We sell hallway fittings through household dealers and want a double wall hook: a hat or scarf hangs above, a coat or bag below.
Customers fit it themselves, on timber walls and solid timber doors.

1. Volume is 100,000 a year. This is a cheap product, and cost comes before refinement.
2. It stays within 150 mm high, 105 mm out from the wall and 45 mm wide, so that it suits a door stile.
3. It weighs no more than 200 g, screws included.
4. The middles of the two outer ends are at least 70 mm apart up the wall, so that a hat clears the coat.
5. For years, without visible sag, it holds 2.5 kg on the upper end. At the same time the lower side holds either a 6 kg bag where its strap settles, or 2 kg on the outer end.
6. With the upper end loaded, it takes a brief 6 kg downward pull on the lower outer end, with a factor of 1.5 against permanent bending.
7. The outer ends are rounded and at least 25 mm across, so that they don't mark cloth. They are white, wipe clean, and resist scratches from keys and zips. They must not rattle or work loose.
8. The look is traditional: slender metalwork in dark bronze, with no screw head or slot showing on the ends.
9. One person fits it with ordinary wood screws and a hand screwdriver, without taking it apart.
10. It lives indoors, with wet coats and damp cloths.
11. The maker casts and plates small metal fittings. It can drill and tap in jigs but has no turning or milling line. Assembly is by hand, without skilled fitting. Other small items can be bought in.

# The design

**Two hanging points in a narrow strip**

The width decides the layout. Even at the smallest 25 mm across, two white ends side by side need 50 mm, and I have 45 mm. The ends must also stand 70 mm apart up the wall. So one arm goes above the other, both in the upright plane through the middle of the plate, where a load down the wall doesn't twist it.

The load runs down the wall, so the bending lever is the distance out from the wall. If I used the full 105 mm, a 31.5 mm knob pointing up the wall would have its centre 89 mm out. I bring both knobs in. The upper one is centred 75.5 mm from the wall and points almost straight up, so a hat's weight presses it onto its seat. The lower one is centred 80 mm out and leans 45 degrees up and outward. Its arm dips first: a strap slides to a low point only 35 mm from the wall, and would have to climb about 20 mm to reach the knob's seat. The knob centres are 82 mm apart up the wall.

**What the metal must bear**

The arms could be bent steel rod fixed into a plate. A 6 mm cold-drawn rod is strong enough, but each arm needs bending, a separate collar and a joint that resists 59 N × 61 mm = 3.6 N m without loosening. One casting removes those joints and suits the maker. Brass would cast, but about 120 g of zinc becomes about 150 g of brass, which takes the hook to the 200 g limit. I choose zinc alloy, die cast and plated.

Zinc creeps. I take 50 MPa as the limit for lasting stress and 220 MPa as yield. The arms leave the block 19.5 mm from the wall, so the upper knob has a lever of 56 mm. A 6 mm arm has a section modulus of 21.2 mm³ and would see 24.5 × 56 / 21.2 = 65 MPa. At 6.5 mm it is still 51 MPa. At 7 mm the modulus is 33.7 mm³ and the stress 41 MPa, so the arms are 7 mm.

The lower arm's root then sees:

- 2 kg on the knob: 19.6 × 61 / 33.7 = 35 MPa
- 6 kg at the strap's resting place: 59 × 16 / 33.7 = 28 MPa
- the brief 6 kg pull on the knob: 59 × 61 / 33.7 = 107 MPa

The arms run into a 17.5 × 11 mm block on a flared neck. The neck is 10.9 mm across at its narrowest, round a core of 6.5 mm, which gives 111 mm³. The two lasting knob loads together put about 25 MPa there.

**Holding porcelain tight**

Moulded plastic knobs would be light, but keys and zips scratch them. Glazed porcelain stays white, and a pottery can supply it: eight soft lobes, 31.5 mm across and 20.5 mm long. It can chip if the hook is dropped. It also varies by about 2 per cent, so no fit may depend on its exact size.

Glue would leave the hold to bond quality and curing time. A long screw from the top would show its head, and would need a tapped hole in each arm tip at its own awkward angle. Instead, a stock M4 × 25 hexagon screw is cast into each tip, head first, as a stud. The head fills the middle of a 16 mm collar, where solid zinc would be thick and likely to be porous. Its flats resist the tightening torque.

From the arm outward, each knob is held like this:

- The foot stands on a 0.5 mm nylon washer on the seat. A 6 mm spigot enters its 6.4 mm socket.
- The bore is 5 mm, so the stud never wedges in the porcelain.
- A well in the top, 9.5 mm wide and 6 mm deep, takes a 0.8 mm nylon washer and then a wave washer.
- A blind cap nut has a 9 mm hub that enters the well and bears on these washers. Its skirt stays 0.3 mm clear of the glaze.

The cap is tightened to 0.3 N m, which gives roughly 0.3 / (0.2 × 0.004) = 375 N. On the seat washer's 46 mm² that is 8 MPa. The 6 kg pull acts across the leaning knob with 42 N, and 42 × 11.25 / 5 = 94 N of clamp stops it tipping over the washer's edge. The wave washer is there to follow the nylon as it settles, and removable thread locker holds the cap. Whether 94 N is left by then isn't shown: it has to be worked out from the washer's spring force and the nylon's creep before release. The stud enters the cap 5.9 mm. The thread is tapped 7.4 mm deep. A knob 2 per cent short lets the stud in only 0.3 mm further, so it can't bottom.

**Screws under a knob**

The arms cover the centreline of the plate, so the two screws go at its sides, 26.4 mm apart. The lower knob overhangs them. For a 6 mm driver to pass it squarely, each hole would have to be about 18.8 mm off centre. With the same edge distance the plate would be 48 mm wide, which is too much. I keep it at 37 mm and let the driver lean 5 degrees, which clears the knob by about 1 mm. The blade must be about 100 mm long to keep its handle beyond the knob.

The holes are 4.2 mm with 8 mm countersinks, for bought 3.5 × 25 mm screws with 7 mm heads. In the worst brief case the moment at the wall is 59 × 80 + 24.5 × 75.5 = 6.6 N m. The plate's lower edge is 23 mm below the screws, so each takes at least 143 N of tension. About 21 mm of screw stands in the timber.

**One die, one slide**

At 100,000 a year a die is justified. It parts in the plane of the arms, so round arms release without undercuts. The plate's face falls away at 3 degrees on both sides of a ridge, and the block's sides have 4 degrees. The shoulders of the collars lean slightly for the same reason.

One slide forms the whole back: four pockets 2 mm deep, the 23 mm deep core of neck and block, and the screw holes. The core leaves about 2.2 mm of wall in the neck. Each screw hole stops under a 1 mm skin, which the countersink cuts through in a jig.

The cap is also zinc, parted at the lower edge of its skirt, with a cored hole that is sized and tapped. Both castings are tumbled, brass plated, darkened and lacquered. The studs are sleeved during finishing to keep their threads clean.

**Putting it together**

The studs go into the die and the body is cast round them. After finishing, the body sits in a padded nest with one tip upright. Seat washer, knob, nylon washer and wave washer drop over the stud. The cap gets thread locker, is started by hand, and is tightened by its rim with a soft torque-limited cup. The other arm follows, and the two wood screws are packed loose.

**Check against the brief**

1. Volume: the processes suit it. Cost: not costed; the die, castings, finishing, bought parts and assembly have to be priced before release.
2. Size: met, at 129 mm high, 95 mm out and 37 mm wide.
3. Mass: met as drawn, at about 170 g, of which the knobs are 44 g. The thicker arms of point 6 bring it to about 193 g, too near 200 g for an estimate, so this stays open until the redrawn body gives the figure.
4. Spacing: met, 82 mm between knob centres.
5. Lasting loads: to be tested. The arm sections stay at or below 41 MPa, but I estimate up to about 80 MPa in the skin of the fillets at the roots and elbows, which is above my creep limit. A long hanging test must show whether that causes visible sag. The thicker arms of point 6 bring the skin to about 80 × 0.56 = 45 MPa, under the limit if the estimate holds, so they are the ones to test.
6. Brief pull: missed locally. The arm section has a factor of 220 / 107 = 2.1. In the fillets at the lower arm's root and elbow I estimate nearly 200 MPa, a factor of about 1.1. That is short of 1.5, so both arms must go to 8.5 mm, with root fillets and elbows enlarged in step: 200 × (7/8.5)³ = 112 MPa, a factor of nearly 2. It costs some slenderness and, with a larger block, about 23 g.
7. Ends: size met, at 31.5 mm, and the glaze is white and wipes clean, though a 16.5 mm bronze cap covers the middle of each end. A hat set over the upper end touches the cap first. A small dome just wide enough for the stud, about 8 mm across, would be far from the 25 mm that should spare the cloth, so the cap has a shallow crown, curved like a 25 mm ball. The crown is only 13 mm wide, with a 2 mm round at its edge, so marks on cloth are to be tested, as are scratching, rattle and lasting tightness. Question to the buyer: may the middle of a white end be bronze?
8. Look: met with the 7 mm arms. The caps have no slot, and no screw head shows on the knobs. The buyer has yet to say whether 8.5 mm arms are slender enough.
9. Fitting: met, but only with the driver leaning and a long blade. Holding in the customer's timber is to be tested.
10. Damp: plating and lacquer are to be tested.
11. Maker: met. There is no turning or milling, and assembly is stacking and tightening.

Two casting compromises remain. The seats and the spigot ends cross the parting line without draft, so that the knobs stand square; they may drag in the die. The toolmaker has to settle before the die is cut whether they need a slight lean too. The spigot has only 1 mm of zinc round the stud, which is acceptable because it only centres the knob.

The model that follows still has the 7 mm arms. To do next:

1. Redraw the arms and widen the block, which at 11 mm is too narrow for their roots and fillets. How the thicker roots and elbows blend into one sound casting has to be worked out, and with it the stress in their skin and the new mass. The body can't be released before this.
2. Settle the cap's colour and the look of 8.5 mm arms with the buyer. Neither the cap nor the body can be released before this.
3. Work out the clamp force that lasts on the knobs, and price the hook. Both come before release.

design.py (build123d, millimetres) builds the pieces and their assembly, and ends with product, the parts list, where each made piece names the folder of its shop programs. Its other words: joins: how the copies of a body hold; order: each copy with the way it comes from, and how far; stands: false if it is held, hung or bolted down; mounted: what a wall, door or bench holds; beside: lies by the product; carries: the load of its use; yearly: how many are made in a year; spec: the ratings, loads, sizes and flows of such a product.

FILE: design.py
"""Double wall hook: a die-cast zinc body with two porcelain pumpkin knobs, each clamped on an M4 stud by a cap nut."""
from collections import namedtuple
from math import asin, cos, degrees, radians, sin, tan

from build123d import *


# Wall plate. The wall is z = 0, +x points down the wall, and the die parts at y = 0.
PLATE_T, PLATE_DRAFT, PLATE_EDGE = 5.2, 3, 0.5
END_LOBE_X, END_LOBE_R = 9.5, 13.5
SIDE_LOBE_Y, SIDE_LOBE_R, CUSP_R = 4, 14.5, 1.5
HOLE_D, SINK_D = 4.2, 8  # 90 degree countersink for a 3.5 mm wood screw; the driver leans 5 degrees to pass the coat knob
HOLE_DRAFT = 2  # the hole is cored from the back
HOLE_Y = 13.2  # the far hole mirrors the near one
SINK_Z = PLATE_T - HOLE_Y * tan(radians(PLATE_DRAFT))
POCKET_DEPTH, POCKET_DRAFT, RIM_W, RIB_W, BRIDGE_W, BOSS_D = 2, 5, 2.2, 2.5, 9, 13  # four pockets in the back

# Neck and block
NECK_FOOT_D, NECK_D, NECK_FLARE = 18.6, 10.9, 14
BLOCK_L, BLOCK_W, BLOCK_Z, BLOCK_H = 17.5, 11, 12.5, 13.5
BLOCK_CROWN, BLOCK_DRAFT, BLOCK_EDGE = 0.9, 4, 0.6
CORE_D, CORE_DEPTH, CORE_DRAFT = 7.5, 23, 2  # neck and block are cored from the back

# Arms: a straight bar, a mitred elbow, a short lead and arcs (radius, angle). Headings are in degrees from +x.
Arm = namedtuple("Arm", "side heading bar arcs")
HAT_ARM = Arm(side=-1, heading=170, bar=15, arcs=[(44.5, 78), (20, 14)])
COAT_ARM = Arm(side=1, heading=20, bar=21, arcs=[(42, 50)])
ARMS = (HAT_ARM, COAT_ARM)
ARM_D, ARM_Z, ARM_ROOT, ROOT_R = 7, 19.5, 2.5, 1
LEAD, LEAD_HEADING, ELBOW_R = 5, 85, 1.5

# Arm tip, from the end of the arc outward
GROOVE_D, GROOVE_L = 6, 1.8
STEP_D, STEP_L = 10.5, 2.8
COLLAR_D, COLLAR_L, COLLAR_EDGE = 16, 2.8, 0.7
SEAT_D, SEAT_L = 10.5, 2.8
TIP_L = GROOVE_L + STEP_L + COLLAR_L + SEAT_L
TIP_LEAN, TIP_EDGE = 0.2, 0.4  # the shoulders lean for draft
SPIGOT_D, SPIGOT_L, SPIGOT_EDGE = 6, 3, 0.3  # it centres the knob's foot; the washer round it takes up the seat's parting line

# Stud: a hexagon screw ISO 4017 M4 x 25, whose head is cast into the collar
THREAD_D, THREAD_PITCH, TAP_DRILL = 4, 0.7, 3.3
STUD_L, STUD_CHAMFER, HEAD_AF, HEAD_H = 25, 0.5, 7, 2.8

# Knob: glazed porcelain, bought from a pottery; its sizes stray by 2 per cent
KNOB_D, KNOB_H, END_LATITUDE = 31.5, 19.5, 68
LOBES, LOBE_R, CREASE_R = 8, 5.5, 4
FOOT_D, FOOT_H, FOOT_EDGE, FOOT_FLARE = 12, 1, 0.4, 1.5
KNOB_L = FOOT_H + KNOB_H
EQUATOR = FOOT_H + KNOB_H / 2
BORE_D, SOCKET_D, SOCKET_DEPTH = 5, 6.4, 3  # the socket in the foot takes the spigot
WELL_D, WELL_DEPTH = 9.5, 6  # the well in the top takes two washers and the cap's hub

# Washers: nylon cushions both ends of the knob, and a wave washer keeps the clamp
Washer = namedtuple("Washer", "bore outside t")
SEAT_WASHER = Washer(6.4, 10, 0.5)
CAP_WASHER = Washer(4.3, 9, 0.8)
WAVE_WASHER = Washer(4.3, 9, 0.5)  # DIN 137 M4, drawn pressed flat

# Cap, with the underside of its skirt at z = 0
SKIRT_D, SKIRT_H, SKIRT_R = 16.5, 1.8, 3
CROWN_D, CROWN_R, CROWN_EDGE, LEDGE = 13, 12.5, 2, 0.3  # curved like a 25 mm ball, to spare a hat's cloth
CROWN_LEAN, CAP_H = 0.1, 6
NOTCHES, NOTCH_DEPTH = 24, 0.6
HUB_D, HUB_L, HUB_DRAFT, HUB_EDGE = 9, 5, 1, 0.3  # the hub bears on the washers, so that the skirt clears the glaze
MOUTH_D, TAP_DEPTH, DRILL_DEPTH = 4.6, 7.4, 9  # blind ISO metric M4 hole; the stud enters 5.9

# Countersunk wood screw 3.5 x 25
SCREW_D, SCREW_L, SCREW_HEAD_D, SCREW_RIM, SCREW_POINT = 3.5, 25, 7, 0.3, 4.2
SCREW_PITCH, SCREW_ROOT_D, SCREW_CREST, SCREW_TURNS = 0.45 * SCREW_D, 2.6, 0.2, 13
RECESS_D, RECESS_W, RECESS_DEPTH = 4, 0.8, 2  # cross recess


def way(heading):
    """A unit vector in the plane of the arms."""
    return Vector(cos(radians(heading)), 0, sin(radians(heading)))


def arm_path(arm):
    root = Vector(arm.side * BLOCK_L / 2, 0, ARM_Z)
    elbow = root + way(arm.heading) * arm.bar
    end, heading = elbow + way(LEAD_HEADING) * LEAD, LEAD_HEADING
    edges = [Edge.make_line(root - way(arm.heading) * ARM_ROOT, elbow), Edge.make_line(elbow, end)]
    for radius, angle in arm.arcs:
        centre = end + way(heading + 90) * radius
        edges.append(Edge.make_tangent_arc(end, way(heading), centre + way(heading + angle - 90) * radius))
        end, heading = edges[-1] @ 1, heading + angle
    return Wire(edges)


def seat(arm):
    """The face that a knob stands on; its z runs along the knob's axis."""
    path = arm_path(arm)
    return Plane(path @ 1 + (path % 1) * TIP_L, x_dir=(0, 1, 0), z_dir=path % 1)


def stud_place(arm):
    """The stud's head lies in the collar, and its shank points out through the spigot."""
    return seat(arm).location * Pos(0, 0, -SEAT_L) * Rot(180, 0, 0)


def wall_plate():
    with BuildPart() as plate:
        with BuildSketch() as outline:
            with Locations((END_LOBE_X, 0), (-END_LOBE_X, 0)):
                Circle(END_LOBE_R)
            with Locations((0, SIDE_LOBE_Y), (0, -SIDE_LOBE_Y)):
                Circle(SIDE_LOBE_R)
            fillet([v for v in outline.vertices() if abs(v.Y) > END_LOBE_R / 2], CUSP_R)
        extrude(amount=PLATE_T + 1)
        for side in (1, -1):  # the face falls away from the ridge on the parting line
            split(bisect_by=Plane((0, 0, PLATE_T), z_dir=(0, side * tan(radians(PLATE_DRAFT)), 1)), keep=Keep.BOTTOM)
        fillet(plate.edges().filter_by(GeomType.ELLIPSE), PLATE_EDGE)
    return plate.part


def back_cores():
    """The hollows that the slide forms in the back: four pockets, the core of the neck and the two wall holes."""
    with BuildPart() as cores:
        with BuildSketch() as pocket:
            with Locations((END_LOBE_X, 0)):
                Circle(END_LOBE_R - RIM_W)
            with Locations((BRIDGE_W / 2, RIB_W / 2)):
                Rectangle(2 * END_LOBE_R, END_LOBE_R, align=Align.MIN, mode=Mode.INTERSECT)
            Circle(BOSS_D / 2, mode=Mode.SUBTRACT)
            fillet(pocket.vertices(), 1.5)
        extrude(amount=POCKET_DEPTH)
        draft(cores.faces().sort_by(Axis.Z)[1:-1], Plane.XY, POCKET_DRAFT)
        fillet(cores.edges().group_by(Axis.Z)[-1], 0.6)
        mirror(about=Plane.XZ)
        mirror(about=Plane.YZ)
        Cone(CORE_D / 2, CORE_D / 2 - CORE_DEPTH * tan(radians(CORE_DRAFT)), CORE_DEPTH, align=(Align.CENTER, Align.CENTER, Align.MIN))
        fillet(cores.edges().group_by(Axis.Z)[-1], 1.5)
        with BuildSketch(Plane.XY.offset(SINK_Z - 1)):  # the countersink cuts through the skin over each pin
            with Locations((0, HOLE_Y), (0, -HOLE_Y)):
                Circle(HOLE_D / 2)
        extrude(amount=1 - SINK_Z, taper=-HOLE_DRAFT)
    return cores.part


def arm_block():
    half, top = BLOCK_L / 2, BLOCK_Z + BLOCK_H
    with BuildPart() as block:
        with BuildSketch(Plane.XZ):
            with BuildLine():
                Polyline((-half, top), (-half, BLOCK_Z), (half, BLOCK_Z), (half, top))
                SagittaArc((-half, top), (half, top), BLOCK_CROWN)
            make_face()
        extrude(amount=BLOCK_W / 2, taper=BLOCK_DRAFT)
        fillet([e for e in block.edges() if e.center().Y < -1], BLOCK_EDGE)
        mirror(about=Plane.XZ)
    return block.part


def arm_bar(arm):
    path = arm_path(arm)
    elbow = path @ 0 + way(arm.heading) * (ARM_ROOT + arm.bar)
    middle, half_turn = (arm.heading + LEAD_HEADING) / 2, radians(abs(arm.heading - LEAD_HEADING) / 2)
    mitre = Plane(elbow, x_dir=way(middle - 90), z_dir=way(middle))
    run = ELBOW_R * tan(half_turn)
    bend = Edge.make_tangent_arc(elbow - way(arm.heading) * run, way(arm.heading), elbow + way(LEAD_HEADING) * run)
    with BuildPart() as bar:
        with BuildSketch(Plane(path @ 0, x_dir=(0, 1, 0), z_dir=path % 0)):
            Circle(ARM_D / 2)
        sweep(path=path, transition=Transition.RIGHT)
        with BuildSketch(mitre):  # the mitre gives way to a blend, which rounds it inside and out
            Circle(ARM_D)
        extrude(amount=run * cos(half_turn), both=True, mode=Mode.SUBTRACT)
        with BuildSketch(*[Plane(bend @ (step / 4), mitre.x_dir, mitre.z_dir) for step in range(5)]):
            Ellipse(ARM_D / 2 / cos(half_turn), ARM_D / 2)
        loft()
    return bar.part


def arm_tip():
    """Groove, step, collar, seat and spigot, with the seat's face at z = 0."""
    collar_top = -SEAT_L
    step_top = collar_top - COLLAR_L
    groove_top = step_top - STEP_L
    with BuildPart() as tip:
        with BuildSketch(Plane.XZ) as half:
            Polygon((0, SPIGOT_L), (0, -TIP_L), (ARM_D / 2, -TIP_L), (GROOVE_D / 2, 2 * TIP_LEAN - TIP_L),
                    (GROOVE_D / 2, groove_top - TIP_LEAN), (STEP_D / 2, groove_top + TIP_LEAN),
                    (STEP_D / 2, step_top - TIP_LEAN), (COLLAR_D / 2, step_top + TIP_LEAN),
                    (COLLAR_D / 2, collar_top - TIP_LEAN), (SEAT_D / 2, collar_top + TIP_LEAN), (SEAT_D / 2, 0),
                    (SPIGOT_D / 2, 0), (SPIGOT_D / 2, SPIGOT_L), align=None)
            fillet([v for v in half.vertices() if -TIP_L < v.Y < 0 and v.X < COLLAR_D / 2], TIP_EDGE)
            fillet(half.vertices().group_by(Axis.X)[-1], COLLAR_EDGE)
            fillet([v for v in half.vertices() if v.X > 0 and v.Y > -TIP_LEAN], SPIGOT_EDGE)
        revolve(axis=Axis.Z)
    return tip.part


def body_form():
    """The body's outer form, without hollows and holes."""
    plate, block, tip, bars = wall_plate(), arm_block(), arm_tip(), [arm_bar(arm) for arm in ARMS]
    with BuildPart() as form:
        add(block)
        for arm, bar in zip(ARMS, bars):
            add(bar)
            root = Vector(arm.side * BLOCK_L / 2, 0, ARM_Z)
            fillet([e for e in form.edges() if (e.center() - root).length < ARM_D / 2 + ROOT_R], ROOT_R)
        add([plate, *[seat(arm) * tip for arm in ARMS]])
        with BuildSketch(Plane.XZ):  # the flared neck starts inside the plate and runs out into the block's sides
            with BuildLine():
                flare = RadiusArc((NECK_FOOT_D / 2, PLATE_T - 1), (NECK_D / 2, BLOCK_Z + 2), NECK_FLARE)
                Polyline(flare @ 1, (0, BLOCK_Z + 2), (0, PLATE_T - 1), flare @ 0)
            make_face()
        revolve(axis=Axis.Z)
    return form.part


def make_body():
    form, cores, stud = body_form(), back_cores(), make_stud()
    with BuildPart() as body:
        add(form)
        add([cores, *[stud_place(arm) * stud for arm in ARMS]], mode=Mode.SUBTRACT)
        with Locations((0, HOLE_Y, SINK_Z + 0.4), (0, -HOLE_Y, SINK_Z + 0.4)):  # the cone runs out of the sloping face
            CounterSinkHole(HOLE_D / 2, SINK_D / 2 + 0.4, PLATE_T, 90)
    return body.part


def make_knob():
    with BuildSketch() as lobed:  # the outline at the equator
        Circle(KNOB_D / 2 - LOBE_R)
        with PolarLocations(KNOB_D / 2 - LOBE_R, LOBES), Locations(Rot(0, 0, 180)):
            Circle(LOBE_R)
        fillet(lobed.vertices(), CREASE_R)
    sections = []
    for step in range(-4, 5):  # it shrinks along an ellipse toward both ends
        latitude = radians(END_LATITUDE * step / 4)
        height = EQUATOR + KNOB_H / 2 * sin(latitude) / sin(radians(END_LATITUDE))
        sections.append(Pos(0, 0, height) * lobed.face().scale(cos(latitude)))
    foot = FOOT_D / 2
    with BuildPart() as knob:
        loft(sections)
        with BuildSketch(Plane.XZ) as half:  # the foot flares into the lobes
            with BuildLine():
                Polyline((0, FOOT_H + FOOT_FLARE), (0, 0), (foot, 0), (foot, FOOT_H / 2))
                flare = TangentArc((foot, FOOT_H / 2), (foot + FOOT_FLARE, FOOT_H + FOOT_FLARE), tangent=(0, 1))
                Line(flare @ 1, (0, FOOT_H + FOOT_FLARE))
            make_face()
            fillet(half.vertices().group_by(Axis.Y)[0].sort_by(Axis.X)[-1], FOOT_EDGE)
        revolve(axis=Axis.Z)
        with Locations(Rot(180, 0, 0)):
            CounterBoreHole(BORE_D / 2, SOCKET_D / 2, SOCKET_DEPTH)
        with Locations((0, 0, KNOB_L)):
            Hole(WELL_D / 2, WELL_DEPTH)
    return knob.part


def make_washer(size):
    with BuildPart() as washer:
        with BuildSketch():
            Circle(size.outside / 2)
            Circle(size.bore / 2, mode=Mode.SUBTRACT)
        extrude(amount=size.t)
    return washer.part


def make_stud():
    with BuildPart() as stud:
        with BuildSketch():
            RegularPolygon(HEAD_AF / 2, 6, major_radius=False)
        extrude(amount=HEAD_H)
        with BuildSketch(Plane.XZ) as half:  # the head's corners are chamfered
            Rectangle(HEAD_AF / 2 + 0.7, HEAD_H, align=Align.MIN)
            chamfer(half.vertices().group_by(Axis.X)[-1], 0.6)
        revolve(axis=Axis.Z, mode=Mode.INTERSECT)
        Cylinder(THREAD_D / 2, STUD_L, align=(Align.CENTER, Align.CENTER, Align.MAX))
        chamfer(stud.edges().sort_by(Axis.Z)[0], STUD_CHAMFER)
    return stud.part


def cap_form():
    """The cap's outer form, without its hole."""
    skirt, crown = SKIRT_D / 2, CROWN_D / 2
    top = crown - CROWN_LEAN
    shoulder = (top, CAP_H - CROWN_R * (1 - cos(asin(top / CROWN_R))))
    with BuildPart() as form:
        with BuildSketch(Plane.XZ) as half:
            with BuildLine():
                Polyline((0, CAP_H), (0, 0), (skirt, 0))
                rim = RadiusArc((skirt, 0), (crown + LEDGE, SKIRT_H), -SKIRT_R)
                Polyline(rim @ 1, (crown, SKIRT_H), shoulder)
                RadiusArc(shoulder, (0, CAP_H), -CROWN_R)
            make_face()
            fillet(half.vertices().group_by(Axis.Y)[-2], CROWN_EDGE)
        revolve(axis=Axis.Z)
        with BuildSketch():  # V notches round the rim
            with PolarLocations(skirt - NOTCH_DEPTH + 1, NOTCHES, start_angle=180 / NOTCHES):
                RegularPolygon(1, 3, rotation=180)
        extrude(amount=SKIRT_H, taper=-2, mode=Mode.SUBTRACT)
        with BuildSketch():
            Circle(HUB_D / 2)
        extrude(amount=-HUB_L, taper=HUB_DRAFT)
        fillet([e for e in form.edges() if e.center().Z < 0.1 and e.geom_type == GeomType.CIRCLE and e.radius < skirt - 1], HUB_EDGE)
    return form.part


def make_cap():
    form = cap_form()
    point = TAP_DRILL / 2 / tan(radians(59))  # of a 118 degree drill
    with BuildPart() as cap:
        add(form)
        with Locations(Pos(0, 0, -HUB_L) * Rot(180, 0, 0)):
            CounterSinkHole(THREAD_D / 2, MOUTH_D / 2, TAP_DEPTH, 90)
            Hole(TAP_DRILL / 2, DRILL_DEPTH)
            with Locations((0, 0, -DRILL_DEPTH)):
                Cone(0, TAP_DRILL / 2, point, align=(Align.CENTER, Align.CENTER, Align.MAX), mode=Mode.SUBTRACT)
    return cap.part


def make_wood_screw():
    r, root, head, gap = SCREW_D / 2, SCREW_ROOT_D / 2, SCREW_HEAD_D / 2, (SCREW_PITCH - SCREW_CREST) / 2
    with BuildPart() as groove:  # one turn of the thread
        with BuildSketch(Plane.XZ):
            Polygon((root, gap / 2), (root, -gap / 2), (r + 0.05, -gap), (r + 0.05, gap), align=None)
        sweep(path=Edge.make_helix(SCREW_PITCH, SCREW_PITCH, r), is_frenet=True)
    with BuildPart() as screw:
        with BuildSketch(Plane.XZ):
            Polygon((0, 0), (0, -SCREW_L), (0.15, -SCREW_L), (r, SCREW_POINT - SCREW_L), (r, r - head - SCREW_RIM),
                    (head, -SCREW_RIM), (head, 0), align=None)
        revolve(axis=Axis.Z)
        for turn in range(SCREW_TURNS):
            add(Pos(0, 0, (turn + 1) * SCREW_PITCH - SCREW_L) * groove.part, mode=Mode.SUBTRACT)
        for plane in (Plane.XZ, Plane.YZ):
            with BuildSketch(plane):
                Polygon((RECESS_D / 2, 0), (-RECESS_D / 2, 0), (-RECESS_W / 2, -RECESS_DEPTH), (RECESS_W / 2, -RECESS_DEPTH), align=None)
            extrude(amount=RECESS_W / 2, both=True, mode=Mode.SUBTRACT)
    return screw.part


def lying(x, y, heading):
    tilt = asin((SCREW_HEAD_D - SCREW_D) / 2 / (SCREW_L - SCREW_POINT - SCREW_RIM))
    return Pos(x, y, SCREW_HEAD_D / 2 * cos(tilt) + SCREW_RIM * sin(tilt)) * Rot(0, 0, heading) * Rot(0, degrees(tilt) - 90, 0)


if __name__ == "__main__":
    body, knob, cap, stud, screw = make_body(), make_knob(), make_cap(), make_stud(), make_wood_screw()
    seat_washer, cap_washer, wave_washer = make_washer(SEAT_WASHER), make_washer(CAP_WASHER), make_washer(WAVE_WASHER)
    tips = hat, coat = [seat(arm).location for arm in ARMS]
    well_floor = SEAT_WASHER.t + KNOB_L - WELL_DEPTH
    assembly = Compound(children=[
        Location() * body,  # Body-1
        *[stud_place(arm) * stud for arm in ARMS],  # Stud
        *[tip * seat_washer for tip in tips],  # Seat washer
        hat * Pos(0, 0, SEAT_WASHER.t) * knob,  # Knob-1
        coat * Pos(0, 0, SEAT_WASHER.t) * Rot(0, 0, 5) * knob,  # Knob-2
        *[tip * Pos(0, 0, well_floor) * cap_washer for tip in tips],  # Cap washer
        *[tip * Pos(0, 0, well_floor + CAP_WASHER.t) * wave_washer for tip in tips],  # Wave washer
        *[tip * Pos(0, 0, well_floor + CAP_WASHER.t + WAVE_WASHER.t + HUB_L) * cap for tip in tips],  # Cap
        lying(-25.5, -28.5, -59) * screw,  # Wood screw-1
        lying(-7.5, -27.5, -69) * screw,  # Wood screw-2
    ])

DOWN = [1, 0, 0]  # down the wall
CROOK = arm_path(COAT_ARM).edges()[2] @ 0.1  # the lowest place of the coat arm, where a loop or strap comes to rest
product = {
    "name": "Double wall hook with pumpkin knobs",
    "yearly": 100000,
    "pieces": {
        # The bronze finishes are darkened brass plate on zinc, and tinted plate on the steel screws
        "Body": {"folder": "body", "material": "zinc", "finish": "#6e6240 bronze"},
        "Knob": {"bought": "glazed porcelain pumpkin knob 31.5 x 20.5, for M4", "material": "porcelain", "finish": "white porcelain", "grams": 22},
        "Cap": {"folder": "cap", "material": "zinc", "finish": "#625a4c bronze",
                "threads": [{"male": False, "d": THREAD_D, "pitch": THREAD_PITCH, "from": [0, 0, -HUB_L], "to": [0, 0, TAP_DEPTH - HUB_L]}]},
        "Stud": {"bought": "ISO4017 M4x25", "finish": "zinc steel"},
        "Seat washer": {"bought": "plastic washer M6, 6.4 x 10 x 0.5, nylon", "material": "pa66", "finish": "white nylon", "grams": 0.03},
        "Cap washer": {"bought": "NYLON M4"},
        "Wave washer": {"bought": "DIN137 M4"},
        "Wood screw": {"bought": "WOOD 3.5x25", "finish": "#665a3e bronze"},
    },
    "joins": [["Body-1", "Stud-1", "overmould"], ["Body-1", "Stud-2", "overmould"]],
    "order": [
        # The body is cast round both studs in the die, not pushed on
        {"put": ["Stud-1", "Stud-2"]},
        {"put": ["Body-1"], "from": [0, 0, -1], "travel": 100},
        # Each cap is screwed down to 0.3 N m (375 N) with removable thread locker
        *[{"put": [f"{piece}-{n}"], "from": seat(arm).z_dir, "travel": STUD_L} for n, arm in enumerate(ARMS, 1)
          for piece in ("Seat washer", "Knob", "Cap washer", "Wave washer", "Cap")],
        {"put": ["Wood screw-1", "Wood screw-2"], "from": [0, 0, 1], "travel": 10},  # packed loose; the user drives them
    ],
    "stands": False,
    "mounted": ["Body-1"],
    "beside": ["Wood screw-1", "Wood screw-2"],
    "carries": [{"on": ["Knob-1"], "newtons": 29, "way": DOWN}, {"on": ["Knob-2"], "newtons": 25, "way": DOWN}],
    "spec": {"size": [129, None, 95], "grams": 170,
             "loads": [{"on": "Body-1", "newtons": 69, "way": DOWN, "at": CROOK},
                       {"on": "Knob-2", "newtons": 69, "way": DOWN}]},  # a brief pull, as a bag is hung up or taken down
}
